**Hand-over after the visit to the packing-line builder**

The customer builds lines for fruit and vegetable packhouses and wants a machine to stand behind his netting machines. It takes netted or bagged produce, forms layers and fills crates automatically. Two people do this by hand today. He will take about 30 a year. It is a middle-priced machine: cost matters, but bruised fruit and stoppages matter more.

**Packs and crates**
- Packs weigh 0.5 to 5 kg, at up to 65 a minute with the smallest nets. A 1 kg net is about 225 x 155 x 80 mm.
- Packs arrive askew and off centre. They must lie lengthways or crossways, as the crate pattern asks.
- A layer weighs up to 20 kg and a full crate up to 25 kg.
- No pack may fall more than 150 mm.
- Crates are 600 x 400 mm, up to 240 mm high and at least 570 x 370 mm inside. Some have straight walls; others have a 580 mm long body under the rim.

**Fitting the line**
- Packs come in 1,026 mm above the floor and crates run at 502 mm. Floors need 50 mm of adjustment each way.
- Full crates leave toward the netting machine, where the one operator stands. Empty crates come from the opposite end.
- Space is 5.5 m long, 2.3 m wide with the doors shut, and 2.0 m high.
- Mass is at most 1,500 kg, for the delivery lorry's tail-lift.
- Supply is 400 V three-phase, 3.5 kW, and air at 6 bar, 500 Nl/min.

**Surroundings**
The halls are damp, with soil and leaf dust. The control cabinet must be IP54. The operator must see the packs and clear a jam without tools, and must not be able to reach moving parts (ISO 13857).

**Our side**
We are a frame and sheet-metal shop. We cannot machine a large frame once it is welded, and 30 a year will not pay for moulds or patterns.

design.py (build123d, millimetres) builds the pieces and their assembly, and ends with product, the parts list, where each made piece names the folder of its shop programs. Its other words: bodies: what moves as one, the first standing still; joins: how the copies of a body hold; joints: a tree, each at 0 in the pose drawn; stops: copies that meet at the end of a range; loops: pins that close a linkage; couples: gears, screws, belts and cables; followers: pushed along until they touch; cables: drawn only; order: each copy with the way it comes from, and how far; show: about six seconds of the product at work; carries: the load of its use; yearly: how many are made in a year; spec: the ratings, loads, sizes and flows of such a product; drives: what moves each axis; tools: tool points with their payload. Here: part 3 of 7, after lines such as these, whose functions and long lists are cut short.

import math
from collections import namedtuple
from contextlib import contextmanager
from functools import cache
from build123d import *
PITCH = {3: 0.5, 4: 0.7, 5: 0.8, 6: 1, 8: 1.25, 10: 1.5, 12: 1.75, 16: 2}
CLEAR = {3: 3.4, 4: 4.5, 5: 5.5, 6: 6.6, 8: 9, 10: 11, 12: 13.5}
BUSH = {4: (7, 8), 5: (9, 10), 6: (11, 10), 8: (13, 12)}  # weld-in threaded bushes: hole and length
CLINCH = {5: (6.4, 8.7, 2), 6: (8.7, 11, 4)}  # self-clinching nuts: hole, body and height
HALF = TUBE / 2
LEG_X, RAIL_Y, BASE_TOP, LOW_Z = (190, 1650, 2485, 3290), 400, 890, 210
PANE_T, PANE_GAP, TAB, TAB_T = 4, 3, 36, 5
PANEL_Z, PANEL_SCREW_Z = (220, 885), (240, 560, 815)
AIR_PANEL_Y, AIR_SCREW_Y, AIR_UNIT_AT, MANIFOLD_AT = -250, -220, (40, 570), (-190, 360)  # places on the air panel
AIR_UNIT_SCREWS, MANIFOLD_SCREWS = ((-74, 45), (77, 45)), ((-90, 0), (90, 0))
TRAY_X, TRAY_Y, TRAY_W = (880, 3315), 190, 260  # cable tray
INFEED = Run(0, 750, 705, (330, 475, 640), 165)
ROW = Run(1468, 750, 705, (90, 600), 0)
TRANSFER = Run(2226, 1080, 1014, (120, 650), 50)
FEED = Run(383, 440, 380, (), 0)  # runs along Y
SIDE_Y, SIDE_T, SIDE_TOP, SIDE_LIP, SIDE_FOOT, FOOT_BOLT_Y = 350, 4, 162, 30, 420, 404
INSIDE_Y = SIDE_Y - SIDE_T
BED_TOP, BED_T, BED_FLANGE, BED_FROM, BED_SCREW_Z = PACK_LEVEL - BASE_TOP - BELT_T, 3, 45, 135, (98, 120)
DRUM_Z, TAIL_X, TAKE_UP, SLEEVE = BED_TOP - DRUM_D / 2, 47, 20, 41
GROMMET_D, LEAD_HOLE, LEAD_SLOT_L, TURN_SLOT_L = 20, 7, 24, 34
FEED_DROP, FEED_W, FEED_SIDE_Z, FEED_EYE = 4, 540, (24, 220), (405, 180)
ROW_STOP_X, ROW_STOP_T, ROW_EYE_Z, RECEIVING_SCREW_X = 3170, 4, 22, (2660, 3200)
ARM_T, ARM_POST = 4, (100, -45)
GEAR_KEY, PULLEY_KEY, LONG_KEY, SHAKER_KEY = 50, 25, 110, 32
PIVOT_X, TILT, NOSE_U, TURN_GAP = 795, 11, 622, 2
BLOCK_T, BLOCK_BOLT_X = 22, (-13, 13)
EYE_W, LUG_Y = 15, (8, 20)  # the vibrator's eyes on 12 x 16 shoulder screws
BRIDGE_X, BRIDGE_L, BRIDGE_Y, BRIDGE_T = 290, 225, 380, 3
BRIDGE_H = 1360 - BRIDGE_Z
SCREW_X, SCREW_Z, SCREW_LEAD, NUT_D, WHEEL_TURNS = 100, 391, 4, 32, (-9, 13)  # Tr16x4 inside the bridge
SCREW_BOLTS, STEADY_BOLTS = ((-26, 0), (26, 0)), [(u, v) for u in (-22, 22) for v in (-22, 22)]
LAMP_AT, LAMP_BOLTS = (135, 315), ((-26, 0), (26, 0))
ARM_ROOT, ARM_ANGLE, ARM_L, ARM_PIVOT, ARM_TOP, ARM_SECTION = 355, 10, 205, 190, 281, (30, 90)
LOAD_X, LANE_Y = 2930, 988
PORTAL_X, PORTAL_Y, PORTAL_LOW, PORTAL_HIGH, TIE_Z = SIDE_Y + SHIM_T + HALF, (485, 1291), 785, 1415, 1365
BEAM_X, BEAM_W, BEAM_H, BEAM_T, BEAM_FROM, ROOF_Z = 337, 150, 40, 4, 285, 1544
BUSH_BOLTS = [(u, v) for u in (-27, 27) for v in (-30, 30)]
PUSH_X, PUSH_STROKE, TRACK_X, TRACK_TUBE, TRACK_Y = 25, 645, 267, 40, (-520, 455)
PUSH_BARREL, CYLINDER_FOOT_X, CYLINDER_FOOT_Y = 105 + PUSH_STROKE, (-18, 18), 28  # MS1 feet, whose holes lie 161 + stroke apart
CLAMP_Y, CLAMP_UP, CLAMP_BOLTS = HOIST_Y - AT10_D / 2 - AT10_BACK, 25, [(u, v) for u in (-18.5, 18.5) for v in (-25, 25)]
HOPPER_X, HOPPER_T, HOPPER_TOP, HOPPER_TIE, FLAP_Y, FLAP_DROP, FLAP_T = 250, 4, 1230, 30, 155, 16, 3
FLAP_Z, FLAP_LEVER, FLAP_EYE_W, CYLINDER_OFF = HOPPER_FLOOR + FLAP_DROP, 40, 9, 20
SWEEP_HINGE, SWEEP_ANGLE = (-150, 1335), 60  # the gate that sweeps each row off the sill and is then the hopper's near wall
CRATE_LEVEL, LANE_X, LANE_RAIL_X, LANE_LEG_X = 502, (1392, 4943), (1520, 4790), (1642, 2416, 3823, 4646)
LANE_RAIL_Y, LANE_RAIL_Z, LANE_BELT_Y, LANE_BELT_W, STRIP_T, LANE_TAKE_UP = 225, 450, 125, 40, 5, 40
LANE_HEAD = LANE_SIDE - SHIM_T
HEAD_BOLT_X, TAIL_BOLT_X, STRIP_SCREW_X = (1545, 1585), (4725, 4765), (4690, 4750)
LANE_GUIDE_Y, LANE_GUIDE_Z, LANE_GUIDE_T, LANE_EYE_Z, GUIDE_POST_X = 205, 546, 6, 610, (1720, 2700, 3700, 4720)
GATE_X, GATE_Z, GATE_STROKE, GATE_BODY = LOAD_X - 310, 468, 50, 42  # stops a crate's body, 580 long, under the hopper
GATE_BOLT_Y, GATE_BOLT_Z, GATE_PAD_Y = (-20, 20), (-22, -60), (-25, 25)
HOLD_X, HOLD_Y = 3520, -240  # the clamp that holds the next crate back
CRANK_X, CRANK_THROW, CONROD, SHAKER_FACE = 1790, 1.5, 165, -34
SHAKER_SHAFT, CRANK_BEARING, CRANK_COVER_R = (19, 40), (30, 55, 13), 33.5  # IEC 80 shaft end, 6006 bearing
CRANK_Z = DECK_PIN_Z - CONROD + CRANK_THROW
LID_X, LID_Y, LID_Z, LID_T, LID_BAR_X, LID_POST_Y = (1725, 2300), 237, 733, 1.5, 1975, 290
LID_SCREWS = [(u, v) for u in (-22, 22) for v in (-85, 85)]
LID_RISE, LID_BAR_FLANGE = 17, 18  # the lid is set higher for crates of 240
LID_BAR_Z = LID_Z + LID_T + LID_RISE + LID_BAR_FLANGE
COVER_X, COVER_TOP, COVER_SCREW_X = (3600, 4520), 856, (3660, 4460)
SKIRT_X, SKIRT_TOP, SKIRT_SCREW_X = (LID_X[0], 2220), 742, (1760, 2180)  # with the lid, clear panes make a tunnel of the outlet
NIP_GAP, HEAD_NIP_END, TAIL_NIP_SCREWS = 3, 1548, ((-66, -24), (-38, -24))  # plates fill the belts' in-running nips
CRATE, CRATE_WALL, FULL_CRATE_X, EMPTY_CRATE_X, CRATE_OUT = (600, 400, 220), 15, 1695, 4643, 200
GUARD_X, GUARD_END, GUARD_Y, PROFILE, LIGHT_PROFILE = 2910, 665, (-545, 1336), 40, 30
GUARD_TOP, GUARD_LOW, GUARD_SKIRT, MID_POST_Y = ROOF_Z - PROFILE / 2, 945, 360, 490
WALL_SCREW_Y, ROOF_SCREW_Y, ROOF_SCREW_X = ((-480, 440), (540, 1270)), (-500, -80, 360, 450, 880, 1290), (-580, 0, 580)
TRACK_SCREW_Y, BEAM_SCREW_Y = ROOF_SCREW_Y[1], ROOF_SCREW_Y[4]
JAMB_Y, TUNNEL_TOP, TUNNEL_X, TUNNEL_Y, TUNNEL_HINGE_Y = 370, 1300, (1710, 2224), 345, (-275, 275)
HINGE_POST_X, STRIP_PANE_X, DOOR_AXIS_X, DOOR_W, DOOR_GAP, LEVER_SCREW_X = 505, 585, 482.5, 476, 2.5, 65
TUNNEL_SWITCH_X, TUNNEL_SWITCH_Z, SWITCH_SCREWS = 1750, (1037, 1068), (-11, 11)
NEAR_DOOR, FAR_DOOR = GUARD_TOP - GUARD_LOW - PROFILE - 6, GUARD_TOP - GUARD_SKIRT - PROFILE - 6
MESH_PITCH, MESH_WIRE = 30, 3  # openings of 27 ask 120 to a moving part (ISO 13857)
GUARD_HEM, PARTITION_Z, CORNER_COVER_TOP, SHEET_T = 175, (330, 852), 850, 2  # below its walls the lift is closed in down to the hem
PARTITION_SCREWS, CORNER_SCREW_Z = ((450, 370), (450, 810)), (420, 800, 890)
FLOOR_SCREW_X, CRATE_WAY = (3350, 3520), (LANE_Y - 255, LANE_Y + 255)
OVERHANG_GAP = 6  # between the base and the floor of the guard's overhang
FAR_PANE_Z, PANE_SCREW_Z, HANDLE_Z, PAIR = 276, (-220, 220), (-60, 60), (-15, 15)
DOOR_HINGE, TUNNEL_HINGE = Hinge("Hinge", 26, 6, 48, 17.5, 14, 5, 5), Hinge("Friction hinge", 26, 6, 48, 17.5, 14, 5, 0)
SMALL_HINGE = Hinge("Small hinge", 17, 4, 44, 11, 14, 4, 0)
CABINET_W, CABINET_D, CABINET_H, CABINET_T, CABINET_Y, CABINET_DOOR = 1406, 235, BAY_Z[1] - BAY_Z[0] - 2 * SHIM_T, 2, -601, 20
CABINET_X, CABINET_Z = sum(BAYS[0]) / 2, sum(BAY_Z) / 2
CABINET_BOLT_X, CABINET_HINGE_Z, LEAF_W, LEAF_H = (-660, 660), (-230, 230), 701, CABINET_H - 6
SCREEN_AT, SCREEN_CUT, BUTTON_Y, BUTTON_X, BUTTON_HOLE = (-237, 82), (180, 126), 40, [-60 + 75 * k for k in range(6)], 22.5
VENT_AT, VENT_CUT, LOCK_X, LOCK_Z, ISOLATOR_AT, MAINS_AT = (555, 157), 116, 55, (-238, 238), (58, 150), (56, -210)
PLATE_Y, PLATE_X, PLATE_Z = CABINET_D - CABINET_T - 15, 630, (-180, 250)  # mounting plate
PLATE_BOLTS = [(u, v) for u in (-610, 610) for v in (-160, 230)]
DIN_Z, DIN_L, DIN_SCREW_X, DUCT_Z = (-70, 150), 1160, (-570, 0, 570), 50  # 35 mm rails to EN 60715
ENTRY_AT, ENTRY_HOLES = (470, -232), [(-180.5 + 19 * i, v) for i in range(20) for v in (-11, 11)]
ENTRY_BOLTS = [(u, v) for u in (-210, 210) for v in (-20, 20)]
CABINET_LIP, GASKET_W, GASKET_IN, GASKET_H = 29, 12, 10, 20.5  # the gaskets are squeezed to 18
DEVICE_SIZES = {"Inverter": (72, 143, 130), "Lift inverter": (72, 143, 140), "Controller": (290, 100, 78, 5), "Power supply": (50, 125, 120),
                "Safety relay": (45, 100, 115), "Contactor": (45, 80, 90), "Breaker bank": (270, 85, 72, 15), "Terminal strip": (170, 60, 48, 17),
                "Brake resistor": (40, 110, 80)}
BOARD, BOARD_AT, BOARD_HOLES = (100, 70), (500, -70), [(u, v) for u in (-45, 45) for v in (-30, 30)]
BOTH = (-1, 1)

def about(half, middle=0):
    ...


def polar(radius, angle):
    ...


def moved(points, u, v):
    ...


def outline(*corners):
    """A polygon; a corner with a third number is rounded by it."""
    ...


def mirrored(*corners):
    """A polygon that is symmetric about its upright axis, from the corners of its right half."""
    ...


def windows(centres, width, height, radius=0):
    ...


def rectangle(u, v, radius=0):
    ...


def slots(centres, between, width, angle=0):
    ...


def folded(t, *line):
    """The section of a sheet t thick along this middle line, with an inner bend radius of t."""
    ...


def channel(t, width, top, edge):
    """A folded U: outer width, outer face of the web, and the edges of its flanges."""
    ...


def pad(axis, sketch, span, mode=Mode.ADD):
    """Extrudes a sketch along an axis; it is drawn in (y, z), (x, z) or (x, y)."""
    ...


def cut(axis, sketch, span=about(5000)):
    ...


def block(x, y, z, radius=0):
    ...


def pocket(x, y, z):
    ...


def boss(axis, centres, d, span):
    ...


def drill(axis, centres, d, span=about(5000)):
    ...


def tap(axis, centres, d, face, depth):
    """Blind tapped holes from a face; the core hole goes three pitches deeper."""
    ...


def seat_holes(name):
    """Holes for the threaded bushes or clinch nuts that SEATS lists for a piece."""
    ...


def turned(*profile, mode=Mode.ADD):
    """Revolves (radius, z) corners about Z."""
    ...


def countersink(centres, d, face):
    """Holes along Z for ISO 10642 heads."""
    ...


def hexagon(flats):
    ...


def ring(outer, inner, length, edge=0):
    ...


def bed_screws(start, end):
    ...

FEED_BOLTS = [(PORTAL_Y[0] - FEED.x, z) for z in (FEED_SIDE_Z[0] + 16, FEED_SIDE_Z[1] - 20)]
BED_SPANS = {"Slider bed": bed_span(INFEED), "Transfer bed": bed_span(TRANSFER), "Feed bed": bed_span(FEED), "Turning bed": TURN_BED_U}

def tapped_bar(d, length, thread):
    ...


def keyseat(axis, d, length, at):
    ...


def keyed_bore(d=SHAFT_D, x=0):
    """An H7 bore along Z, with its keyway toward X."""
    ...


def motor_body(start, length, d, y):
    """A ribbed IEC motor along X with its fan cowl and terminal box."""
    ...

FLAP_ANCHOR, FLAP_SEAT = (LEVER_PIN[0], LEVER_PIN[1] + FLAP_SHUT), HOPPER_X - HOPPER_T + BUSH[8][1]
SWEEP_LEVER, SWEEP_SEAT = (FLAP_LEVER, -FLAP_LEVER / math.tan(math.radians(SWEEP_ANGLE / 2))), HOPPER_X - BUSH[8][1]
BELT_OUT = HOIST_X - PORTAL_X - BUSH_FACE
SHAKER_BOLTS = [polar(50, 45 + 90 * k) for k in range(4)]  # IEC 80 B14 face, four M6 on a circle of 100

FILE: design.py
CRANK_COVER_SCREWS, CRANK_Y = [polar(CRANK_COVER_R, 90 + 120 * k) for k in range(3)], EYE_W / 2 - CRANK_BEARING[2]


def make_shaker_plate():
    tie, top, low = LANE_LEG_X[0] + HALF - CRANK_X, LANE_RAIL_Z + 15 - CRANK_Z, LOW_Z - 15 - CRANK_Z
    with BuildPart() as part:
        pad("y", outline((tie, top), (tie, low), (68, -68, 25), (68, 68, 25), (tie + 22, top - 25), (tie + 22, top, 4)), (0, 6))
        drill("y", [(0, 0)], 80.4)
        drill("y", SHAKER_BOLTS, CLEAR[6])
    return part.part


def make_shaker_motor():
    with BuildPart() as part:
        boss("x", [(0, 0)], 80, (-3, 0))
        boss("x", [(0, 0)], 120, (0, 14))
        motor_body(14, 220, 156, 0)
        drill("x", [(0, 0)], 46, (-3, 1))
        drill("x", [(0, 0)], 25.1, (0, 185))
        drill("x", [(0, 0)], 76, (50, 140))
        drill("x", SHAKER_BOLTS, 6, (0, 12))
    return part.part


def make_shaker_rotor():
    """Along Z from the shaft's shoulder; the shaft's end is tapped M6."""
    d, length = SHAKER_SHAFT
    with BuildPart() as part:
        boss("z", [(0, 0)], d, (0, length))
        boss("z", [(0, 0)], 25, (-180, 0))
        boss("z", [(0, 0)], 75.4, (-139.8, -50.2))
        keyseat("x", d, SHAKER_KEY, length / 2)
        drill("z", [(0, 0)], 6, (length - 16, length))
    return part.part


def make_eccentric():
    """Carries a 6006 bearing on a k5 seat; the keyed bore is off its middle by the throw. The end screw clamps it and the inner ring."""
    (bore, _, width), back = CRANK_BEARING, SHAKER_FACE - CRANK_Y
    seat, end = (bore + 0.012) / 2, width - 0.5
    with BuildPart() as part:
        turned((0, back), (17, back), (17.5, back + 0.5), (17.5, 0), (seat, 0), (seat, end - 0.5), (seat - 0.5, end), (0, end))
        keyed_bore(SHAKER_SHAFT[0], -CRANK_THROW)
    return part.part


def make_crank_washer():
    return ring(35, CLEAR[6], 4)


def make_crank_bearing_outer():
    return ring(CRANK_BEARING[1], 38.4, CRANK_BEARING[2])


def make_crank_bearing_inner():
    return ring(38.2, CRANK_BEARING[0], CRANK_BEARING[2])


def make_connecting_rod():
    """The bearing sits against a shoulder, under a cover."""
    _, outside, width = CRANK_BEARING
    with BuildPart() as part:
        pad("z", mirrored((40, -40, 36), (40, 26, 32), (14, 66, 30), (14, CONROD + 15, 13)), (0, EYE_W))
        drill("z", [(0, 0)], outside - 6)
        drill("z", [(0, 0)], outside - 0.02, (EYE_W - width, EYE_W))  # N7
        drill("z", [(0, CONROD)], 14)
        drill("z", CRANK_COVER_SCREWS, 4)
    return part.part


def make_crank_cover():
    with BuildPart() as part:
        add(ring(2 * CRANK_COVER_R + 12, CRANK_BEARING[1] - 6, 2))
        drill("z", CRANK_COVER_SCREWS, CLEAR[4])
    return part.part


def make_crate_lid():
    start, end = (x - LID_BAR_X for x in LID_X)
    with BuildPart() as part:
        pad("y", folded(LID_T, (start, 22), (start + 35, LID_T / 2), (end - 60, LID_T / 2), (end, 36)), about(LID_Y))
        drill("z", LID_SCREWS, CLEAR[6])
    return part.part


def make_lid_bar():
    with BuildPart() as part:
        pad("y", channel(4, 75, 4, -LID_BAR_FLANGE), about(LID_POST_Y + 28))
        drill("z", [(0, s * LID_POST_Y) for s in BOTH], CLEAR[8])
        drill("z", LID_SCREWS, 6)
    return part.part


def make_lid_post():
    return tapped_bar(20, LID_BAR_Z - LANE_RAIL_Z - 4, 8)


def make_lid_post_lug():
    with BuildPart() as part:
        pad("z", mirrored((30, LANE_RAIL_Y + HALF - LID_POST_Y), (16, 16, 10)), about(4))
        drill("z", [(0, 0)], CLEAR[8])
    return part.part


def make_crate_skirt():
    """Drawn in (x, z) of the machine; the notch passes the lug of a lid post."""
    low = LANE_RAIL_Z - 20
    with BuildPart() as part:
        block(SKIRT_X, (low, SKIRT_TOP), about(PANE_T / 2), 3)
        cut("z", windows([(LID_BAR_X, low)], 70, 60, 4))
        drill("z", [(x, LANE_RAIL_Z) for x in SKIRT_SCREW_X], CLEAR[6])
    return part.part


def make_inlet_cover():
    with BuildPart() as part:
        pad("x", channel(1.5, 2 * (LANE_RAIL_Y + HALF + 1.5), COVER_TOP - LANE_RAIL_Z, -18), COVER_X)
        drill("y", [(x, 0) for x in COVER_SCREW_X], CLEAR[6])
    return part.part


def make_crate():
    (length, width, height), rows = CRATE, (35, 65, 95, 125, 155)
    with BuildPart() as part:
        block(about(length / 2 - 10), about(width / 2 - 10), (0, height), 8)
        block(about(length / 2), about(width / 2), (height - 14, height), 14)
        block(about(length / 2), about(width / 2), (38 + 10, 52), 14)
        cut("z", windows([(0, 0)], length - 2 * CRATE_WALL, width - 2 * CRATE_WALL, 4), (5, height))
        cut("y", windows([(-240 + 60 * k, z) for k in range(9) for z in (*rows, 185)], 44, 16))
        cut("x", windows([(-150 + 60 * k, z) for k in range(6) for z in rows], 44, 16))
        cut("x", slots([(0, 186)], 90, 26))
    return part.part


def make_pack():
    """A net of six fruit with its label band at one end."""
    with BuildPart() as part:
        block(about(72), about(105), (0, 62))
        fillet(part.edges(), 26)
        with Locations(*[(x, y, 44) for x in (-40, 40) for y in (-74, 0, 74)]):
            Sphere(38, rotation=(0, 90, 0))
        block(about(50), (100, 130), (42, 46))
    return part.part


# ---------------------------------------------------------------- guard

PORT = {PROFILE: 8, LIGHT_PROFILE: 6}
RIB, SKIN = {PROFILE: 11, LIGHT_PROFILE: 9}, 2


@cache
def profile_section(size):
    """Closed aluminium profile with a screw port, four ribs that take the screws in its faces, and two lines along each face."""
    half, cell, port = size / 2, (size - RIB[size]) / 2 - SKIN, PORT[size]
    with BuildSketch() as sketch:
        RectangleRounded(size, size, 2)
        with GridLocations(cell + RIB[size], cell + RIB[size], 2, 2):
            Rectangle(cell, cell, mode=Mode.SUBTRACT)
        Circle(round(port - PITCH[port] + 0.01, 1) / 2, mode=Mode.SUBTRACT)
        with Locations(*[p for s in BOTH for t in BOTH for p in ((s * half, t * (half - 5)), (t * (half - 5), s * half))]):
            Rectangle(1.2, 1.2, rotation=45, mode=Mode.SUBTRACT)
    return sketch.sketch


def profile_bar(axis, span, size=PROFILE, tapped=(0, 1)):
    pad(axis, profile_section(size), span)
    for k in tapped:
        drill(axis, [(0, 0)], PORT[size], (span[k], span[k] + (20, -20)[k]))


def tap_rib(axis, centres, side, size=PROFILE, d=5):
    tap(axis, centres, d, side * size / 2, -side * (9.5 if d == 5 else 10.5))


WALL_SPAN = (GUARD_Y[0] + PROFILE / 2, GUARD_Y[1] - PROFILE / 2)
ALL_WALL_SCREWS = [y for pane in WALL_SCREW_Y for y in pane]


def end_rail(inward, span, screws, tapped=(0, 1), upright=(), roof=(), outside=()):
    """A rail of the front or rear wall; upright lists its through holes as (y, screw)."""
    with BuildPart() as part:
        profile_bar("y", span, tapped=tapped)
        tap_rib("x", [(y, 0) for y in screws], inward)
        for y, d in upright:
            drill("z", [(0, y)], CLEAR[d])
        if roof:
            tap_rib("z", [(0, y) for y in roof], 1)
        if outside:
            tap_rib("x", [(y, 0) for y in outside], -inward)
    return part.part


def make_front_top_rail():
    return end_rail(1, WALL_SPAN, ALL_WALL_SCREWS, upright=[(MID_POST_Y, 8)], roof=ROOF_SCREW_Y)


def make_rear_top_rail():
    return end_rail(-1, WALL_SPAN, ALL_WALL_SCREWS, upright=[(MID_POST_Y, 8)], roof=ROOF_SCREW_Y)


def make_rear_low_rail():
    return end_rail(-1, WALL_SPAN, ALL_WALL_SCREWS, upright=[(-RAIL_Y, 8), (RAIL_Y, 8), (MID_POST_Y, 8)], outside=WALL_SCREW_Y[1])


def make_short_front_rail():
    return end_rail(1, (WALL_SPAN[0], LIGHT_PROFILE / 2 - JAMB_Y), ALL_WALL_SCREWS[:1], (0,), [(-RAIL_Y, 8), (-JAMB_Y, 6)])


def make_long_front_rail():
    return end_rail(1, (JAMB_Y - LIGHT_PROFILE / 2, WALL_SPAN[1]), ALL_WALL_SCREWS[1:], (1,), [(RAIL_Y, 8), (JAMB_Y, 6), (MID_POST_Y, 8)],
                    outside=WALL_SCREW_Y[1])


def side_rail(top, far):
    """A rail above or below the doors; its outer face looks toward +Y."""
    with BuildPart() as part:
        profile_bar("x", about(GUARD_END - PROFILE / 2))
        drill("z", [(s * HINGE_POST_X, 0) for s in BOTH], CLEAR[8])
        tap_rib("y", [(s * STRIP_PANE_X, 0) for s in BOTH], -1)
        if top:
            tap_rib("z", [(x, 0) for x in ROOF_SCREW_X], 1)
            tap_rib("y", [(x, 0) for x in PAIR], -1)
            tap_rib("y", [(s * DOOR_AXIS_X + x, 0) for s in BOTH for x in PAIR], 1, d=4)
            drill("y", [(s * DOOR_AXIS_X, 0) for s in BOTH], LEAD_HOLE)  # the switches' leads
        elif far:
            tap_rib("y", [(x, 0) for x in ROOF_SCREW_X], 1)
        else:
            tap_rib("z", [(x, 0) for x in ROOF_SCREW_X], -1)
        if far:
            drill("y", [(LOAD_X - GUARD_X + s * PORTAL_X, 0) for s in BOTH], CLEAR[8])
    return part.part


def make_near_top_rail():
    return side_rail(True, False)


def make_near_low_rail():
    return side_rail(False, False)


def make_far_top_rail():
    return side_rail(True, True)


def make_far_low_rail():
    return side_rail(False, True)


def hinge_heights(door):
    return about(door / 2 - 85)


def hinge_holes(door):
    return [(0, z + s * DOOR_HINGE.hole_z) for z in hinge_heights(door) for s in BOTH]


def guard_post(low, door=None):
    with BuildPart() as part:
        profile_bar("z", about((GUARD_TOP - low - PROFILE) / 2))
        if door:
            tap_rib("y", hinge_holes(door), 1)
        elif low < GUARD_LOW:
            drill("y", [(0, GUARD_LOW - (GUARD_TOP + low) / 2)], CLEAR[8])
            for s in BOTH:
                tap_rib("x", [(0, z - (GUARD_TOP + low) / 2) for z in CORNER_SCREW_Z], s)
    return part.part


def make_guard_post():
    return guard_post(GUARD_LOW)


def make_far_corner_post():
    return guard_post(GUARD_SKIRT)


def make_near_hinge_post():
    return guard_post(GUARD_LOW, NEAR_DOOR)


def make_far_hinge_post():
    return guard_post(GUARD_SKIRT, FAR_DOOR)


def make_corner_cube():
    """Takes three profiles, toward +X, +Y and +Z."""
    with BuildPart() as part:
        Box(PROFILE, PROFILE, PROFILE)
        fillet(part.edges(), 2)
        for axis in "xyz":
            drill(axis, [(0, 0)], 8.5)
            drill(axis, [(0, 0)], 15, (-PROFILE, 14))
    return part.part


def make_tunnel_jamb():
    with BuildPart() as part:
        profile_bar("z", (GUARD_LOW + PROFILE / 2, TUNNEL_TOP - LIGHT_PROFILE), LIGHT_PROFILE)
    return part.part


def make_tunnel_header():
    with BuildPart() as part:
        profile_bar("y", about(JAMB_Y + LIGHT_PROFILE / 2), LIGHT_PROFILE, ())
        drill("z", [(0, s * JAMB_Y) for s in BOTH], CLEAR[6])
        tap_rib("z", [(0, y + s * TUNNEL_HINGE.hole_z) for y in TUNNEL_HINGE_Y for s in BOTH], 1, LIGHT_PROFILE)
    return part.part


TUNNEL_AXIS_X = GUARD_X - GUARD_END - TUNNEL_HINGE.hole_x


def make_tunnel():
    wall, foot = TUNNEL_Y - PANE_T / 2, BASE_TOP + SIDE_TOP - TUNNEL_TOP + PANE_T / 2
    half = [(SIDE_Y - SIDE_LIP, foot), (wall, foot), (wall, -PANE_T / 2)]
    with BuildPart() as part:
        pad("x", folded(PANE_T, *half, *[(-y, z) for y, z in reversed(half)]), [x - TUNNEL_AXIS_X for x in TUNNEL_X])
        drill("z", [(-TUNNEL_HINGE.hole_x, y + s * TUNNEL_HINGE.hole_z) for y in TUNNEL_HINGE_Y for s in BOTH], CLEAR[5])
        drill("y", [(TUNNEL_SWITCH_X - TUNNEL_AXIS_X + x, TUNNEL_SWITCH_Z[1] - TUNNEL_TOP) for x in SWITCH_SCREWS], CLEAR[4], (0, TUNNEL_Y))
    return part.part


def make_hinge_backing():
    """Spreads a friction hinge's moment over the tunnel's sheet."""
    with BuildPart() as part:
        block((-30, 14), about(55), (-4, 0), 5)
        drill("z", [(0, s * TUNNEL_HINGE.hole_z) for s in BOTH], 5)
    return part.part


def make_tunnel_switch():
    with BuildPart() as part:
        block(about(18), about(13), (0, 12), 3)
        drill("z", [(x, 0) for x in SWITCH_SCREWS], CLEAR[4])
    return part.part


def make_tunnel_magnet():
    return make_tunnel_switch()


def wall_pane(span, screws, opening=0):
    """Drawn in (y, z) of the machine."""
    (start, end), low, top = span, GUARD_LOW - 15, GUARD_TOP + 15
    notch = [(-opening, low, 3), (-opening, TUNNEL_TOP - 20, 10), (opening, TUNNEL_TOP - 20, 10), (opening, low, 3)] if opening else []
    with BuildPart() as part:
        pad("z", outline((start + 2, low, 3), *notch, (end - 2, low, 3), (end - 2, top, 3), (start + 2, top, 3)), about(PANE_T / 2))
        drill("z", [(y, z) for y in screws for z in (GUARD_LOW, GUARD_TOP)], CLEAR[6])
    return part.part


def make_front_pane():
    return wall_pane((WALL_SPAN[0], MID_POST_Y), WALL_SCREW_Y[0], JAMB_Y - 8)


def make_rear_pane():
    return wall_pane((WALL_SPAN[0], MID_POST_Y), WALL_SCREW_Y[0])


def make_lane_pane():
    return wall_pane((MID_POST_Y, WALL_SPAN[1]), WALL_SCREW_Y[1])


GUARD_FACE, BASE_FACE, FAR_FACE = GUARD_END + PROFILE / 2, RAIL_Y + HALF, GUARD_Y[1] + PROFILE / 2
CORNER_SCREWS = [(GUARD_Y[1], z) for z in CORNER_SCREW_Z]
APRON_SCREWS = [*PARTITION_SCREWS, *[(y, GUARD_LOW) for y in WALL_SCREW_Y[1]], CORNER_SCREWS[2]]


def make_front_apron():
    """Clear; closes the front wall beside the lane and to 18 over the lid. Drawn in (y, z) of the machine."""
    near, top, lid, (start, end) = BASE_FACE + 3, GUARD_LOW + 15, LID_Z + 19, CRATE_WAY
    with BuildPart() as part:
        pad("z", outline((near, GUARD_HEM, 3), (start, GUARD_HEM, 3), (start, lid, 4), (end - 3, lid, 3), (end - 3, CORNER_COVER_TOP + 3, 4), (FAR_FACE, CORNER_COVER_TOP + 3, 3),
                         (FAR_FACE, top, 3), (MID_POST_Y + 15, top, 3), (MID_POST_Y + 15, GUARD_LOW - 23, 4), (near, GUARD_LOW - 23, 3)), about(PANE_T / 2))
        drill("z", APRON_SCREWS, CLEAR[6])
    return part.part


def make_corner_cover():
    with BuildPart() as part:
        pad("x", rectangle((CRATE_WAY[1], FAR_FACE), (GUARD_HEM, CORNER_COVER_TOP), 3), (-SHEET_T, 0))
        drill("x", CORNER_SCREWS[:2], CLEAR[5])
    return part.part


def make_rear_apron():
    """Closes the rear wall round the inlet cover."""
    with BuildPart() as part:
        pad("x", rectangle((BASE_FACE + 3, FAR_FACE), (GUARD_HEM, GUARD_LOW + 15), 3), (0, SHEET_T))
        cut("x", rectangle(CRATE_WAY, (0, COVER_TOP - 6), 4))
        drill("x", APRON_SCREWS + CORNER_SCREWS[:2], CLEAR[5])
    return part.part


def make_lift_partition():
    """On the base's far side; cables and hoses cross under it."""
    with BuildPart() as part:
        pad("z", channel(SHEET_T, 2 * GUARD_FACE, BASE_FACE, BASE_FACE + 42), PARTITION_Z)
        drill("y", [(x - GUARD_X, z) for x in LEG_X[2:] for z in PANEL_SCREW_Z[1:]], CLEAR[5])
        seat_holes("Lift partition")
    return part.part


def make_kick_panel():
    """Under the far doors."""
    middle = SHEET_T / 2
    with BuildPart() as part:
        pad("x", folded(SHEET_T, (middle, GUARD_SKIRT + 16), (middle, GUARD_HEM + middle), (-20, GUARD_HEM + middle)), about(GUARD_FACE))
        drill("y", [(x, GUARD_SKIRT) for x in ROOF_SCREW_X], CLEAR[5])
        drill("y", [(LOAD_X - GUARD_X + s * PORTAL_X, GUARD_SKIRT) for s in BOTH], 18)
    return part.part


def make_guard_floor():
    """Under the guard, behind the transfer belt."""
    wall, middle = GUARD_X + GUARD_END - PROFILE / 2 - SHEET_T / 2, SHEET_T / 2
    with BuildPart() as part:
        pad("y", folded(SHEET_T, (TRANSFER.x + TRANSFER.length + 4, middle), (wall, middle), (wall, GUARD_LOW - 18 - BASE_TOP)), about(SIDE_FOOT))
        drill("z", [(x, s * RAIL_Y) for x in FLOOR_SCREW_X for s in BOTH], CLEAR[5])
    return part.part


def overhang_sheet():
    """Closes the guard from below, between its near rail and the base."""
    level, inner = GUARD_LOW - (PROFILE + SHEET_T) / 2, SHEET_T - BASE_FACE
    with BuildPart() as part:
        pad("x", folded(SHEET_T, (GUARD_Y[0] - PROFILE / 2 + SHEET_T, level), (inner, level), (inner, BASE_TOP + OVERHANG_GAP)), about(GUARD_FACE - SHEET_T))
        drill("z", [(x, GUARD_Y[0]) for x in ROOF_SCREW_X], CLEAR[6])
        drill("z", [(s * HINGE_POST_X, GUARD_Y[0]) for s in BOTH], 18)  # for the heads of the hinge posts' screws
    return part.part


def make_overhang_floor():
    """Its rim lies at hand height and is broken all round."""
    with BuildPart() as part:
        add(overhang_sheet())
        rim = [part.faces().sort_by(axis)[end] for axis, end in ((Axis.X, 0), (Axis.X, -1), (Axis.Y, 0), (Axis.Z, 0))]
        chamfer([edge for edge in part.edges() if any(edge in face.edges() for face in rim)], 0.3)
    return part.part


STRIP_SPAN = (HINGE_POST_X - STRIP_PANE_X, GUARD_END - PROFILE / 2 - PANE_T - 2 - STRIP_PANE_X)


def make_strip_pane():
    half = (GUARD_TOP - GUARD_LOW) / 2
    with BuildPart() as part:
        block(STRIP_SPAN, about(half + 15), (0, PANE_T), 3)
        drill("z", [(0, s * half) for s in BOTH], CLEAR[6])
    return part.part


def mesh_openings(columns, rows, middle=0):
    centres = [(middle + MESH_PITCH * (i - (columns - 1) / 2), MESH_PITCH * (k - (rows - 1) / 2)) for i in range(columns) for k in range(rows)]
    cut("z", windows(centres, MESH_PITCH - MESH_WIRE, MESH_PITCH - MESH_WIRE))


def make_strip_mesh():
    half = (GUARD_TOP - GUARD_SKIRT) / 2
    with BuildPart() as part:
        block(STRIP_SPAN, about(half + 15), (0, PANE_T))
        mesh_openings(4, 37, sum(STRIP_SPAN) / 2)
        drill("z", [(0, s * half) for s in BOTH], CLEAR[6])
    return part.part


ROOF_SCREWS = [*[(s * GUARD_END, y) for s in BOTH for y in ROOF_SCREW_Y], *[(x, y) for x in ROOF_SCREW_X for y in GUARD_Y],
               *[(LOAD_X - GUARD_X + x, y) for s in BOTH for x, y in ((s * BEAM_X, BEAM_SCREW_Y), (PUSH_X + s * TRACK_X, TRACK_SCREW_Y))]]


def make_roof_pane():
    heads = [(s * x, y) for s in BOTH for x, y in ((HINGE_POST_X, GUARD_Y[0]), (HINGE_POST_X, GUARD_Y[1]), (GUARD_END, MID_POST_Y))]
    with BuildPart() as part:
        block(about(GUARD_END + PROFILE / 2), (GUARD_Y[0] - PROFILE / 2, GUARD_Y[1] + PROFILE / 2), (0, PANE_T), 3)
        drill("z", ROOF_SCREWS, CLEAR[6])
        drill("z", heads, 18)
    return part.part


def door_rails(door):
    return (*about(door / 2 - LIGHT_PROFILE / 2), *([0] if door == FAR_DOOR else []))


def door_panes(door):
    return about(FAR_PANE_Z) if door == FAR_DOOR else (0,)


def door_stile(door, hinged):
    with BuildPart() as part:
        profile_bar("z", about(door / 2), LIGHT_PROFILE, ())
        drill("x", [(0, z) for z in door_rails(door)], CLEAR[6])
        tap_rib("y", [(0, z + s) for z in door_panes(door) for s in PANE_SCREW_Z], -1, LIGHT_PROFILE)
        tap_rib("y", hinge_holes(door) if hinged else [(0, z) for z in HANDLE_Z], 1, LIGHT_PROFILE)
    return part.part


def make_near_hinge_stile():
    return door_stile(NEAR_DOOR, True)


def make_near_handle_stile():
    return door_stile(NEAR_DOOR, False)


def make_far_hinge_stile():
    return door_stile(FAR_DOOR, True)


def make_far_handle_stile():
    return door_stile(FAR_DOOR, False)


def make_door_rail():
    with BuildPart() as part:
        profile_bar("x", about(DOOR_W / 2 - LIGHT_PROFILE), LIGHT_PROFILE)
    return part.part


def make_top_door_rail():
    with BuildPart() as part:
        add(make_door_rail())
        tap_rib("y", [(LEVER_SCREW_X - DOOR_GAP - DOOR_W / 2, 0)], 1, LIGHT_PROFILE)
    return part.part


DOOR_PANE_SCREWS = [(s * (DOOR_W - LIGHT_PROFILE) / 2, z) for s in BOTH for z in PANE_SCREW_Z]


def door_pane(height, mesh=False):
    with BuildPart() as part:
        block(about(DOOR_W / 2 - 5), about(height / 2), (0, PANE_T), 3)
        if mesh:
            mesh_openings(14, 17)
        drill("z", DOOR_PANE_SCREWS, CLEAR[6])
    return part.part


def make_near_door_pane():
    return door_pane(NEAR_DOOR - 36)


def make_far_door_pane():
    return door_pane(FAR_DOOR - 2 * FAR_PANE_Z - 36)


def make_door_mesh():
    return door_pane(FAR_DOOR - 2 * FAR_PANE_Z - 36, True)


def make_door_handle():
    with BuildPart() as part:
        pad("x", mirrored((72, 0), (72, 8), (53, 8), (53, 40, 14)), about(9))
        cut("x", mirrored((42, -1), (42, 29, 8)))
        drill("z", [(0, z) for z in HANDLE_Z], CLEAR[5])
    return part.part

def make_door_catch():
    """On the inner face of a top rail; its magnets hold both doors shut by their strike plates."""
    with BuildPart() as part:
        pad("x", outline((0, 10), (-6, 10), (-6, -38), (8, -38), (8, -21), (0, -21)), about(35))
        drill("y", [(x, 0) for x in PAIR], CLEAR[5])
    return part.part


def make_strike_plate():
    with BuildPart() as part:
        block(about(12), (-2, 0), about(7))
    return part.part


def make_switch_lever():
    """Turns the switch's shaft, which stands on the line of the door's hinges."""
    with BuildPart() as part:
        block((0, LEVER_SCREW_X + 10), about(DOOR_HINGE.t), about(6))
        boss("z", [(0, 0)], 11.6, about(6))
        boss("z", [(0, 0)], 5, (6, 33))
        drill("y", [(LEVER_SCREW_X, 0)], CLEAR[5])
    return part.part


def make_door_switch():
    with BuildPart() as part:
        block(about(32), about(13), (0, 16), 6)
        drill("y", [(0, DOOR_HINGE.t)], 5.1, (4.9, 13))
        drill("z", [(x, 0) for x in PAIR], CLEAR[4])
    return part.part


def hinge_leaf(size, moving):
    """The pin lies along Y, one leaf thickness above the seat; the moving leaf points to +X."""
    side, knuckle, pin = 1 if moving else -1, size.length / 6, [(0, size.t)]
    wider = 0 if moving else size.wider
    with BuildPart() as part:
        block((0, side * (size.leaf + wider)), about(size.length / 2), (0, size.t))
        boss("y", pin, 2 * size.t - 0.4, about(size.length / 2))
        if moving:
            for s in BOTH:
                drill("y", pin, 2 * size.t + 0.4, (s * (knuckle - 0.1), s * size.length))
            drill("y", pin, size.t + 0.1)
        else:
            drill("y", pin, 2 * size.t + 0.4, about(knuckle))
            boss("y", pin, size.t, about(knuckle))
        countersink([(side * (size.hole_x + wider), s * size.hole_z) for s in BOTH], size.screw, size.t)
    return part.part


def make_hinge_fixed_leaf():
    return hinge_leaf(DOOR_HINGE, False)


def make_hinge_moving_leaf():
    return hinge_leaf(DOOR_HINGE, True)


def make_friction_hinge_fixed_leaf():
    return hinge_leaf(TUNNEL_HINGE, False)


def make_friction_hinge_moving_leaf():
    return hinge_leaf(TUNNEL_HINGE, True)


def make_small_hinge_fixed_leaf():
    return hinge_leaf(SMALL_HINGE, False)


def make_small_hinge_moving_leaf():
    return hinge_leaf(SMALL_HINGE, True)


# ---------------------------------------------------------------- control cabinet

CABINET_HINGE_HOLES = [z + s * SMALL_HINGE.hole_z for z in CABINET_HINGE_Z for s in BOTH]
CABINET_BOLT_Y = -RAIL_Y - CABINET_Y


def make_cabinet_shell():
    top, back = CABINET_H / 2 - CABINET_T / 2, CABINET_D - CABINET_T / 2
    half = [(CABINET_T / 2, CABINET_H / 2 - CABINET_LIP), (CABINET_T / 2, top), (back, top)]
    with BuildPart() as part:
        pad("x", folded(CABINET_T, *half, *[(y, -z) for y, z in reversed(half)]), about(CABINET_W / 2))
        drill("z", [(x, CABINET_BOLT_Y) for x in CABINET_BOLT_X], CLEAR[8])
        drill("z", [(x, BUTTON_Y) for x in BUTTON_X], BUTTON_HOLE, (0, CABINET_H))
        cut("z", windows([SCREEN_AT], *SCREEN_CUT), (0, CABINET_H))
        drill("y", moved(ENTRY_BOLTS, *ENTRY_AT), CLEAR[5])
        cut("y", windows([ENTRY_AT], 392, 50, 3))
    return part.part


def cabinet_end(name, mains):
    with BuildPart() as part:
        pad("x", rectangle((CABINET_T, CABINET_D - CABINET_T), about(CABINET_H / 2 - CABINET_T), CABINET_T), about(CABINET_T / 2))
        seat_holes(name)
        if mains:
            drill("x", [MAINS_AT], 25.5)
    return part.part


def make_left_cabinet_end():
    return cabinet_end("Left cabinet end", True)


def make_right_cabinet_end():
    return cabinet_end("Right cabinet end", False)


def sealing_strip(width):
    """Lies between the shell's lips, in their plane."""
    with BuildPart() as part:
        block(about(width / 2), (0, CABINET_T), about(CABINET_H / 2 - CABINET_LIP - 0.5))
    return part.part


def make_cabinet_jamb():
    return sealing_strip(CABINET_LIP)


def make_door_lap():
    """On the left door and behind the right one, whose locks so hold both."""
    return sealing_strip(2 * CABINET_LIP)


def door_gasket(open_side):
    x, z, floor = LEAF_W / 2 - GASKET_IN, LEAF_H / 2 - GASKET_IN, CABINET_T - CABINET_DOOR
    with BuildPart() as part:
        pad("y", rectangle(about(x), about(z), GASKET_W), (floor, floor + GASKET_H))
        cut("y", rectangle((GASKET_W - x, x + 1 if open_side else x - GASKET_W), about(z - GASKET_W)))
    return part.part


def make_left_door_gasket():
    return door_gasket(True)


def make_right_door_gasket():
    return door_gasket(False)


def make_earth_stud():
    with BuildPart() as part:
        turned((0, 0), (12.5, 0), (12.5, 1), (6, 1), (6, 3), (3, 3), (3, 14), (0, 14))
    return part.part


def make_earth_lug():
    with BuildPart() as part:
        boss("z", [(0, 0)], 12, (0, 1))
        block((0, 18), about(2.5), (0, 1))
        drill("z", [(0, 0)], 6.4)
    return part.part


def cabinet_door(name, side):
    """A pan with four flanges, built about its middle; the hinges are on the side named."""
    t, height, middle = CABINET_T, LEAF_H, side * (CABINET_W - LEAF_W) / 2
    with BuildPart() as part:
        pad("z", channel(t, LEAF_W, -CABINET_DOOR, 0), about(height / 2 - 2.5 * t))
        pad("x", Rot(0, 0, -90) * channel(t, height, -CABINET_DOOR, 0), about(LEAF_W / 2 - 2.5 * t))
        seat_holes(name)
        cut("y", windows([(side * VENT_AT[0] - middle, VENT_AT[1])], VENT_CUT, VENT_CUT))
        if side > 0:
            drill("y", [(LOCK_X - middle, z) for z in LOCK_Z] + [(ISOLATOR_AT[0] - middle, ISOLATOR_AT[1])], BUTTON_HOLE)
    return part.part


def make_left_cabinet_door():
    return cabinet_door("Left cabinet door", -1)


def make_right_cabinet_door():
    return cabinet_door("Right cabinet door", 1)


def snap_body(width, height, depth):
    """What passes through a panel cut-out of this size, with a sprung barb on two sides."""
    block(about(width / 2 - 0.2), about(height / 2 - 0.2), (-depth, 0))
    for s in BOTH:
        edge = s * (width / 2 - 0.2)
        pad("y", outline((edge, -CABINET_T), (edge + s * 0.7, -CABINET_T), (edge, -CABINET_T - 6)), about(15))
        pocket((edge - s * 1.5, edge - s * 4), about(18), (-depth, 0))


def make_vent_filter():
    with BuildPart() as part:
        snap_body(VENT_CUT, VENT_CUT, 24)
        block(about(70), about(70), (0, 7), 5)
        cut("z", windows([(0, -50 + 10 * k) for k in range(11)], 100, 4), (-24, 7))
    return part.part


def make_filter_fan():
    with BuildPart() as part:
        add(make_vent_filter())
        block(about(52), about(56), (-60, -24), 6)
        drill("z", [(0, 0)], 98, (-60, -24))
    return part.part


def make_touchscreen():
    with BuildPart() as part:
        snap_body(*SCREEN_CUT, 42)
        block(about(101), about(75), (0, 6), 4)
        pocket(about(62), about(46), (5, 6))
    return part.part


def make_touchscreen_glass():
    with BuildPart() as part:
        block(about(62), about(46), (5, 5.8))
    return part.part


def operator(*head):
    """A 22 mm panel operator: threaded neck, bezel, and the head's (radius, z) corners."""
    with BuildPart() as part:
        turned((0, -14), (11, -14), (11, 0), (15, 0), (15, 7), *head)
    return part.part


def make_black_button():
    return operator((12, 7), (12, 12, 1.5), (0, 12))


def make_yellow_button():
    return make_black_button()


def make_blue_button():
    return make_black_button()


def make_red_button():
    return make_black_button()


def make_key_switch():
    with BuildPart() as part:
        add(operator((11, 7), (11, 20), (0, 20)))
        pad("y", rectangle(about(11), (19, 44), 6), about(1.5))
    return part.part


def make_emergency_stop():
    return operator((10, 7), (10, 24), (20, 24), (20, 38, 8), (0, 40))


def make_stop_collar():
    return ring(60, BUTTON_HOLE, 1)


def make_legend_plate():
    with BuildPart() as part:
        block(about(15), (-15, 36), (0, 1), 2)
        drill("z", [(0, 0)], BUTTON_HOLE)
    return part.part


def make_contact_block():
    with BuildPart() as part:
        block(about(15), about(20), (-48, 0), 3)
        drill("z", [(0, 0)], 22, (-14, 0))
    return part.part


def make_isolator_handle():
    with BuildPart() as part:
        add(operator((28, 7), (28, 18, 3), (0, 18)))
        block(about(7), about(27), (17, 36), 5)
    return part.part


def make_isolator():
    with BuildPart() as part:
        block(about(28), about(32), (-62, 0), 3)
        drill("z", [(0, 0)], 22, (-14, 0))
    return part.part


def make_lock_housing():
    with BuildPart() as part:
        block(about(15), about(20), (0, 6), 3)
        boss("z", [(0, 0)], 22, (-20.5, 0))
        drill("z", [(0, 0)], 10.1)
        drill("z", [(0, 0)], 16.2, (1, 6))
        drill("z", [(0, 0)], 14, (-12.1, -8.9))
    return part.part


def make_lock_spindle():
    with BuildPart() as part:
        boss("z", [(0, 0)], 10, (-22.1, 2))
        boss("z", [(0, 0)], 16, (1.1, 6))
        boss("z", [(0, 0)], 14, (-12, -9))
        block(about(3.5), about(3.5), (-25, -22.1))
        pocket(about(1.5), about(6), (3, 6))
        drill("z", [(0, 0)], 4, (-25, -14))
    return part.part


def make_lock_cam():
    with BuildPart() as part:
        block((-8, 48), about(8), (-25, -22.1), 4)
        pocket(about(3.5), about(3.5), (-25, -22))
    return part.part


def make_lock_nut():
    with BuildPart() as part:
        pad("z", hexagon(27), (-5, 0))
        drill("z", [(0, 0)], 22)
    return part.part


def make_mains_gland():
    with BuildPart() as part:
        pad("z", hexagon(33), (0, 6))
        turned((0, -10), (12.5, -10), (12.5, 6), (15, 6), (15, 30, 5), (0, 30))
        drill("z", [(0, 0)], 14)
    return part.part


def make_gland_nut():
    with BuildPart() as part:
        pad("z", hexagon(32), (-5, 0))
        drill("z", [(0, 0)], 25)
    return part.part


def make_cable_entry():
    with BuildPart() as part:
        block(about(220), about(32), (0, 10), 6)
        drill("z", ENTRY_HOLES, 10)
        drill("z", ENTRY_BOLTS, CLEAR[5])
    return part.part


def make_mounting_plate():
    with BuildPart() as part:
        pad("y", rectangle(about(PLATE_X), PLATE_Z, 5), (-2, 0))
        drill("y", PLATE_BOLTS, CLEAR[5])
        seat_holes("Mounting plate")
        drill("y", moved(BOARD_HOLES, *BOARD_AT), 4.2)
    return part.part


def make_plate_boss():
    """Welded to the cabinet's back, which so has no hole; tapped M5."""
    return ring(25, 5, CABINET_D - CABINET_T - PLATE_Y, 0.5)


def din_rail(end, screws):
    """EN 60715 top-hat rail, 35 x 7.5."""
    with BuildPart() as part:
        pad("x", Rot(0, 0, 90) * mirrored((13.5, 0), (13.5, 6.5), (17.5, 6.5), (17.5, 7.5), (12.5, 7.5), (12.5, 1)), (-DIN_L / 2, end))
        drill("y", [(x, 0) for x in screws], CLEAR[5])
    return part.part


DRIVE_RAIL_SCREWS = (*DIN_SCREW_X[:2], BOARD_AT[0] - 100)


def make_control_rail():
    return din_rail(DIN_L / 2, DIN_SCREW_X)


def make_drive_rail():
    return din_rail(DRIVE_RAIL_SCREWS[2] + 10, DRIVE_RAIL_SCREWS)


def make_wiring_duct():
    with BuildPart() as part:
        block(about(DIN_L / 2), (-60, 0), about(20))
        pocket(about(DIN_L), (-60, -2), about(18))
        cut("z", windows([(-560 + 40 * k, -40) for k in range(29)], 10, 44))
        drill("y", [(x, 0) for x in DIN_SCREW_X], CLEAR[5])
    return part.part


def din_device(width, height, depth, modules=1):
    """A housing that clips on the rail, with a terminal step above and below."""
    with BuildPart() as part:
        block(about(width / 2), (-0.7 * depth, -4), about(height / 2))
        block(about(width / 2), (-depth, -4), about(height / 2 - 16))
        cut("x", Rot(0, 0, 90) * mirrored((17, 0), (17, 6.4), (17.6, 6.4), (17.6, 7.5)))
        pocket(about(width), (-24, 0), (-22, -19.5))
        if modules > 1:
            cut("z", windows([(width * (k / modules - 0.5), -depth) for k in range(1, modules)], 1, 4))
    return part.part


def make_inverter():
    return din_device(*DEVICE_SIZES["Inverter"])


def make_lift_inverter():
    return din_device(*DEVICE_SIZES["Lift inverter"])


def make_controller():
    return din_device(*DEVICE_SIZES["Controller"])


def make_power_supply():
    return din_device(*DEVICE_SIZES["Power supply"])


def make_safety_relay():
    return din_device(*DEVICE_SIZES["Safety relay"])


def make_contactor():
    return din_device(*DEVICE_SIZES["Contactor"])


def make_breaker_bank():
    return din_device(*DEVICE_SIZES["Breaker bank"])


def make_terminal_strip():
    return din_device(*DEVICE_SIZES["Terminal strip"])


def make_brake_resistor():
    return din_device(*DEVICE_SIZES["Brake resistor"])


def make_output_board():
    with BuildPart() as part:
        block(about(BOARD[0] / 2), about(BOARD[1] / 2), (0, 1.6))
        drill("z", BOARD_HOLES, 3.2)
    return part.part


def make_board_standoff():
    return ring(4.2, 3, 10)


# ---------------------------------------------------------------- threads in thin walls

Seat = namedtuple("Seat", "d axis centres face out kind", defaults=["Weld bush"])  # the screw comes from the side out of this face


def base_rail_seats(side):
    bolts = [(run.x + x, side * (FOOT_BOLT_Y - RAIL_Y)) for run in (INFEED, ROW, TRANSFER) for x in run.bolts]
    return [Seat(8, "z", [*bolts, *[(GUARD_X + s * GUARD_END, 0) for s in BOTH]], HALF, 1), Seat(8, "y", [(PIVOT_X + x, 0) for x in BLOCK_BOLT_X], -side * HALF, -side)]


def lane_rail_seats(side):
    return [Seat(8, "y", [(x, 0) for x in HEAD_BOLT_X + TAIL_BOLT_X], -side * HALF, -side), Seat(6, "y", [(x, 0) for x in COVER_SCREW_X], side * HALF, side)]


def post_seat(run, side):
    return Seat(8, "y", [(run.drive - ARM_POST[0], DRUM_Z + ARM_POST[1])], side * SIDE_Y, side)


def hinge_seat(y, face, side):
    return Seat(4, "x", [(y, z) for z in CABINET_HINGE_HOLES], side * face, side)


GANTRY_SEAT = Seat(8, "y", [(LOAD_X + s * PORTAL_X, 0) for s in BOTH], HALF, 1)
SEATS = {
    "Near base rail": [*base_rail_seats(-1), Seat(8, "z", [(CABINET_X + x, 0) for x in CABINET_BOLT_X], -HALF, -1)],
    "Far base rail": [*base_rail_seats(1), GANTRY_SEAT],
    "Cabinet bay rail": [Seat(8, "z", [(x, 0) for x in CABINET_BOLT_X], HALF, 1)],
    "Panel cross tube": [Seat(6, "x", [(AIR_SCREW_Y, 0)], HALF, 1)],
    "Tray cross tube": [Seat(6, "z", [(0, TRAY_Y)], HALF, 1)],
    "Air panel": [Seat(5, "y", moved(AIR_UNIT_SCREWS, *AIR_UNIT_AT) + moved(MANIFOLD_SCREWS, *MANIFOLD_AT), 0, -1)],
    "Far infeed side": [post_seat(INFEED, 1)],
    "Far row side": [post_seat(ROW, 1)],
    "Near transfer side": [post_seat(TRANSFER, -1), Seat(5, "z", [(RECEIVING_SCREW_X[1] - TRANSFER.x, 18 - SIDE_Y)], SIDE_TOP, 1)],
    "Far transfer side": [Seat(5, "z", [(x - TRANSFER.x, SIDE_Y + 18) for x in RECEIVING_SCREW_X], BED_TOP, 1)],
    "Far feed side": [Seat(8, "y", [(FEED.drive - ARM_POST[1], DRUM_Z + ARM_POST[0])], SIDE_T / 2, 1)],
    **{name: [Seat(6, "y", bed_screws(*span), s * INSIDE_Y, s, "Clinch nut") for s in BOTH] for name, span in BED_SPANS.items()},
    "Bridge": [*[Seat(5, "y", moved(SCREW_BOLTS, SCREW_X, SCREW_Z), s * BRIDGE_Y, s) for s in BOTH], Seat(4, "z", moved(LAMP_BOLTS, *LAMP_AT), BRIDGE_H, 1)],
    **dict.fromkeys(("Near guide arm", "Far guide arm"), [Seat(8, "z", [(-ARM_PIVOT, 0)], ARM_SECTION[1] / 2, 1)]),
    **{f"{end} gantry leg": [Seat(8, "x", [(0, BASE_TOP - FEED_DROP + z) for _, z in FEED_BOLTS], -s * HALF, -s)] for s, end in zip(BOTH, ("Front", "Rear"))},
    "Far gantry leg": [Seat(8, "y", [(0, GUARD_TOP), (0, GUARD_SKIRT)], HALF, 1)],
    "Cylinder tie": [Seat(8, "z", [(PUSH_X + x, 0) for x in CYLINDER_FOOT_X], HALF, 1)],
    "Roof beam": [Seat(5, "z", [(0, BEAM_SCREW_Y)], 0, 1)],
    "Track tube": [Seat(5, "z", [(0, TRACK_SCREW_Y)], TRACK_TUBE / 2 + BEAM_T, 1)],
    **{f"{end} hopper end": [Seat(8, "x", [(t * FLAP_Y, FLAP_Z) for t in BOTH], FLAP_SEAT - HOPPER_X, 1, "Stainless bush"),
                             Seat(8, "x", [(s * SWEEP_HINGE[0], SWEEP_HINGE[1])], SWEEP_SEAT - HOPPER_X, -1, "Stainless bush")] for s, end in zip(BOTH, ("Front", "Rear"))},
    "Hopper bracket": [Seat(6, "y", BUSH_BOLTS, 0, 1, "Stainless bush")],
    **{f"{end} belt bracket": [Seat(6, "y", moved(CLAMP_BOLTS, s * BELT_OUT, CLAMP_UP), CLAMP_Y, 1)] for s, end in zip(BOTH, ("Front", "Rear"))},
    "Near lane rail": lane_rail_seats(-1),
    "Far lane rail": [*lane_rail_seats(1), GANTRY_SEAT],
    "Gate tie": [Seat(6, "x", [(y, GATE_Z + GATE_BOLT_Z[0] - LANE_RAIL_Z) for y in GATE_BOLT_Y], HALF, 1)],
    "Clamp bracket": [Seat(6, "z", [(x, HOLD_Y + GATE_BOLT_Z[1]) for x in GATE_BOLT_Y], LANE_GUIDE_Z - GATE_BODY / 2, 1)],
    "Belt track": [Seat(5, "z", [(x, 0) for x in STRIP_SCREW_X], 10, 1)],
    "Tail nip plate": [Seat(6, "y", TAIL_NIP_SCREWS, s * (LANE_HEAD - SIDE_T), s, "Clinch nut") for s in BOTH],
    "Lift partition": [Seat(5, "x", PARTITION_SCREWS, s * GUARD_FACE, s, "Clinch nut") for s in BOTH],
    "Near head plate": [Seat(8, "y", [(ARM_POST[1], -ARM_POST[0])], -SIDE_T / 2, -1)],
    **{f"{side} cabinet end": [hinge_seat(SMALL_HINGE.hole_x, CABINET_T / 2, s)] for s, side in zip(BOTH, ("Left", "Right"))},
    **{f"{side} cabinet door": [hinge_seat(-SMALL_HINGE.hole_x, LEAF_W / 2, s)] for s, side in zip(BOTH, ("Left", "Right"))},
    "Mounting plate": [Seat(5, "y", [(x, DIN_Z[0]) for x in DRIVE_RAIL_SCREWS] + [(x, z) for x in DIN_SCREW_X for z in (DIN_Z[1], DUCT_Z)], -2, -1, "Clinch nut")],
}


def make_threaded_bush(d):
    with BuildPart() as part:
        boss("z", [(0, 0)], BUSH[d][0] - 0.1, (-BUSH[d][1], 0))
        drill("z", [(0, 0)], d)
    return part.part


def make_clinch_nut(d):
    hole, body, height = CLINCH[d]
    with BuildPart() as part:
        turned((d / 2, -0.9), (hole / 2, -0.9), (hole / 2, 0), (body / 2, 0), (body / 2, height), (d / 2, height))
    return part.part


# ---------------------------------------------------------------- screws and nuts

STANDARDS = {"Cap screw": "ISO4762", "Button screw": "ISO7380", "Hex bolt": "ISO4017", "Countersunk screw": "ISO10642", "Set screw": "ISO4026",
             "Nut": "ISO4032", "Thin nut": "ISO4035", "Locknut": "ISO7040", "Clinch nut": "CLINCH", "Washer": "ISO7089"}
CAP_HEAD = {3: 5.5, 4: 7, 5: 8.5, 6: 10, 8: 13, 10: 16}
BUTTON_HEAD = {4: 7.6, 5: 9.5, 6: 10.5, 8: 14, 10: 17.5}
KEY_SIZE = {3: 2.5, 4: 3, 5: 4, 6: 5, 8: 6, 10: 8}
FLATS = {4: 7, 5: 8, 6: 10, 8: 13, 10: 16, 12: 18, 16: 24}


def make_screw(kind, d, length):
    with BuildPart() as part:
        boss("z", [(0, 0)], d, (-length, 0))
        if kind == "Hex bolt":
            pad("z", hexagon(FLATS[d]), (0, 0.66 * d))
        elif kind == "Cap screw":
            turned((0, 0), (CAP_HEAD[d] / 2, 0), (CAP_HEAD[d] / 2, 0.9 * d), (CAP_HEAD[d] / 2 - 0.1 * d, d), (0, d))
            cut("z", hexagon(KEY_SIZE[d]), (0.45 * d, d))
        elif kind == "Button screw":
            turned((0, 0), (BUTTON_HEAD[d] / 2, 0), (BUTTON_HEAD[d] / 2, 0.1 * d), (0.42 * BUTTON_HEAD[d], 0.32 * d), (0.42 * d, 0.55 * d), (0, 0.55 * d))
            cut("z", hexagon(0.62 * d), (0.15 * d, d))
        elif kind == "Countersunk screw":
            turned((0, 0), (1.12 * d, 0), (d / 2, -0.62 * d), (0, -0.62 * d))
            cut("z", hexagon(0.62 * d), (-0.4 * d, 0))
        else:
            cut("z", hexagon(d / 2), (-0.4 * d, 0))
    return part.part


def make_nut(d, height):
    with BuildPart() as part:
        pad("z", hexagon(FLATS[d]), (0, height))
        drill("z", [(0, 0)], d)
    return part.part


def make_locknut():
    with BuildPart() as part:
        add(make_nut(10, 8.4))
        turned((5, 8.4), (7.5, 8.4), (6.4, 11.4), (5, 11.4))
    return part.part


def make_washer():
    return ring(20, 10.5, 2)
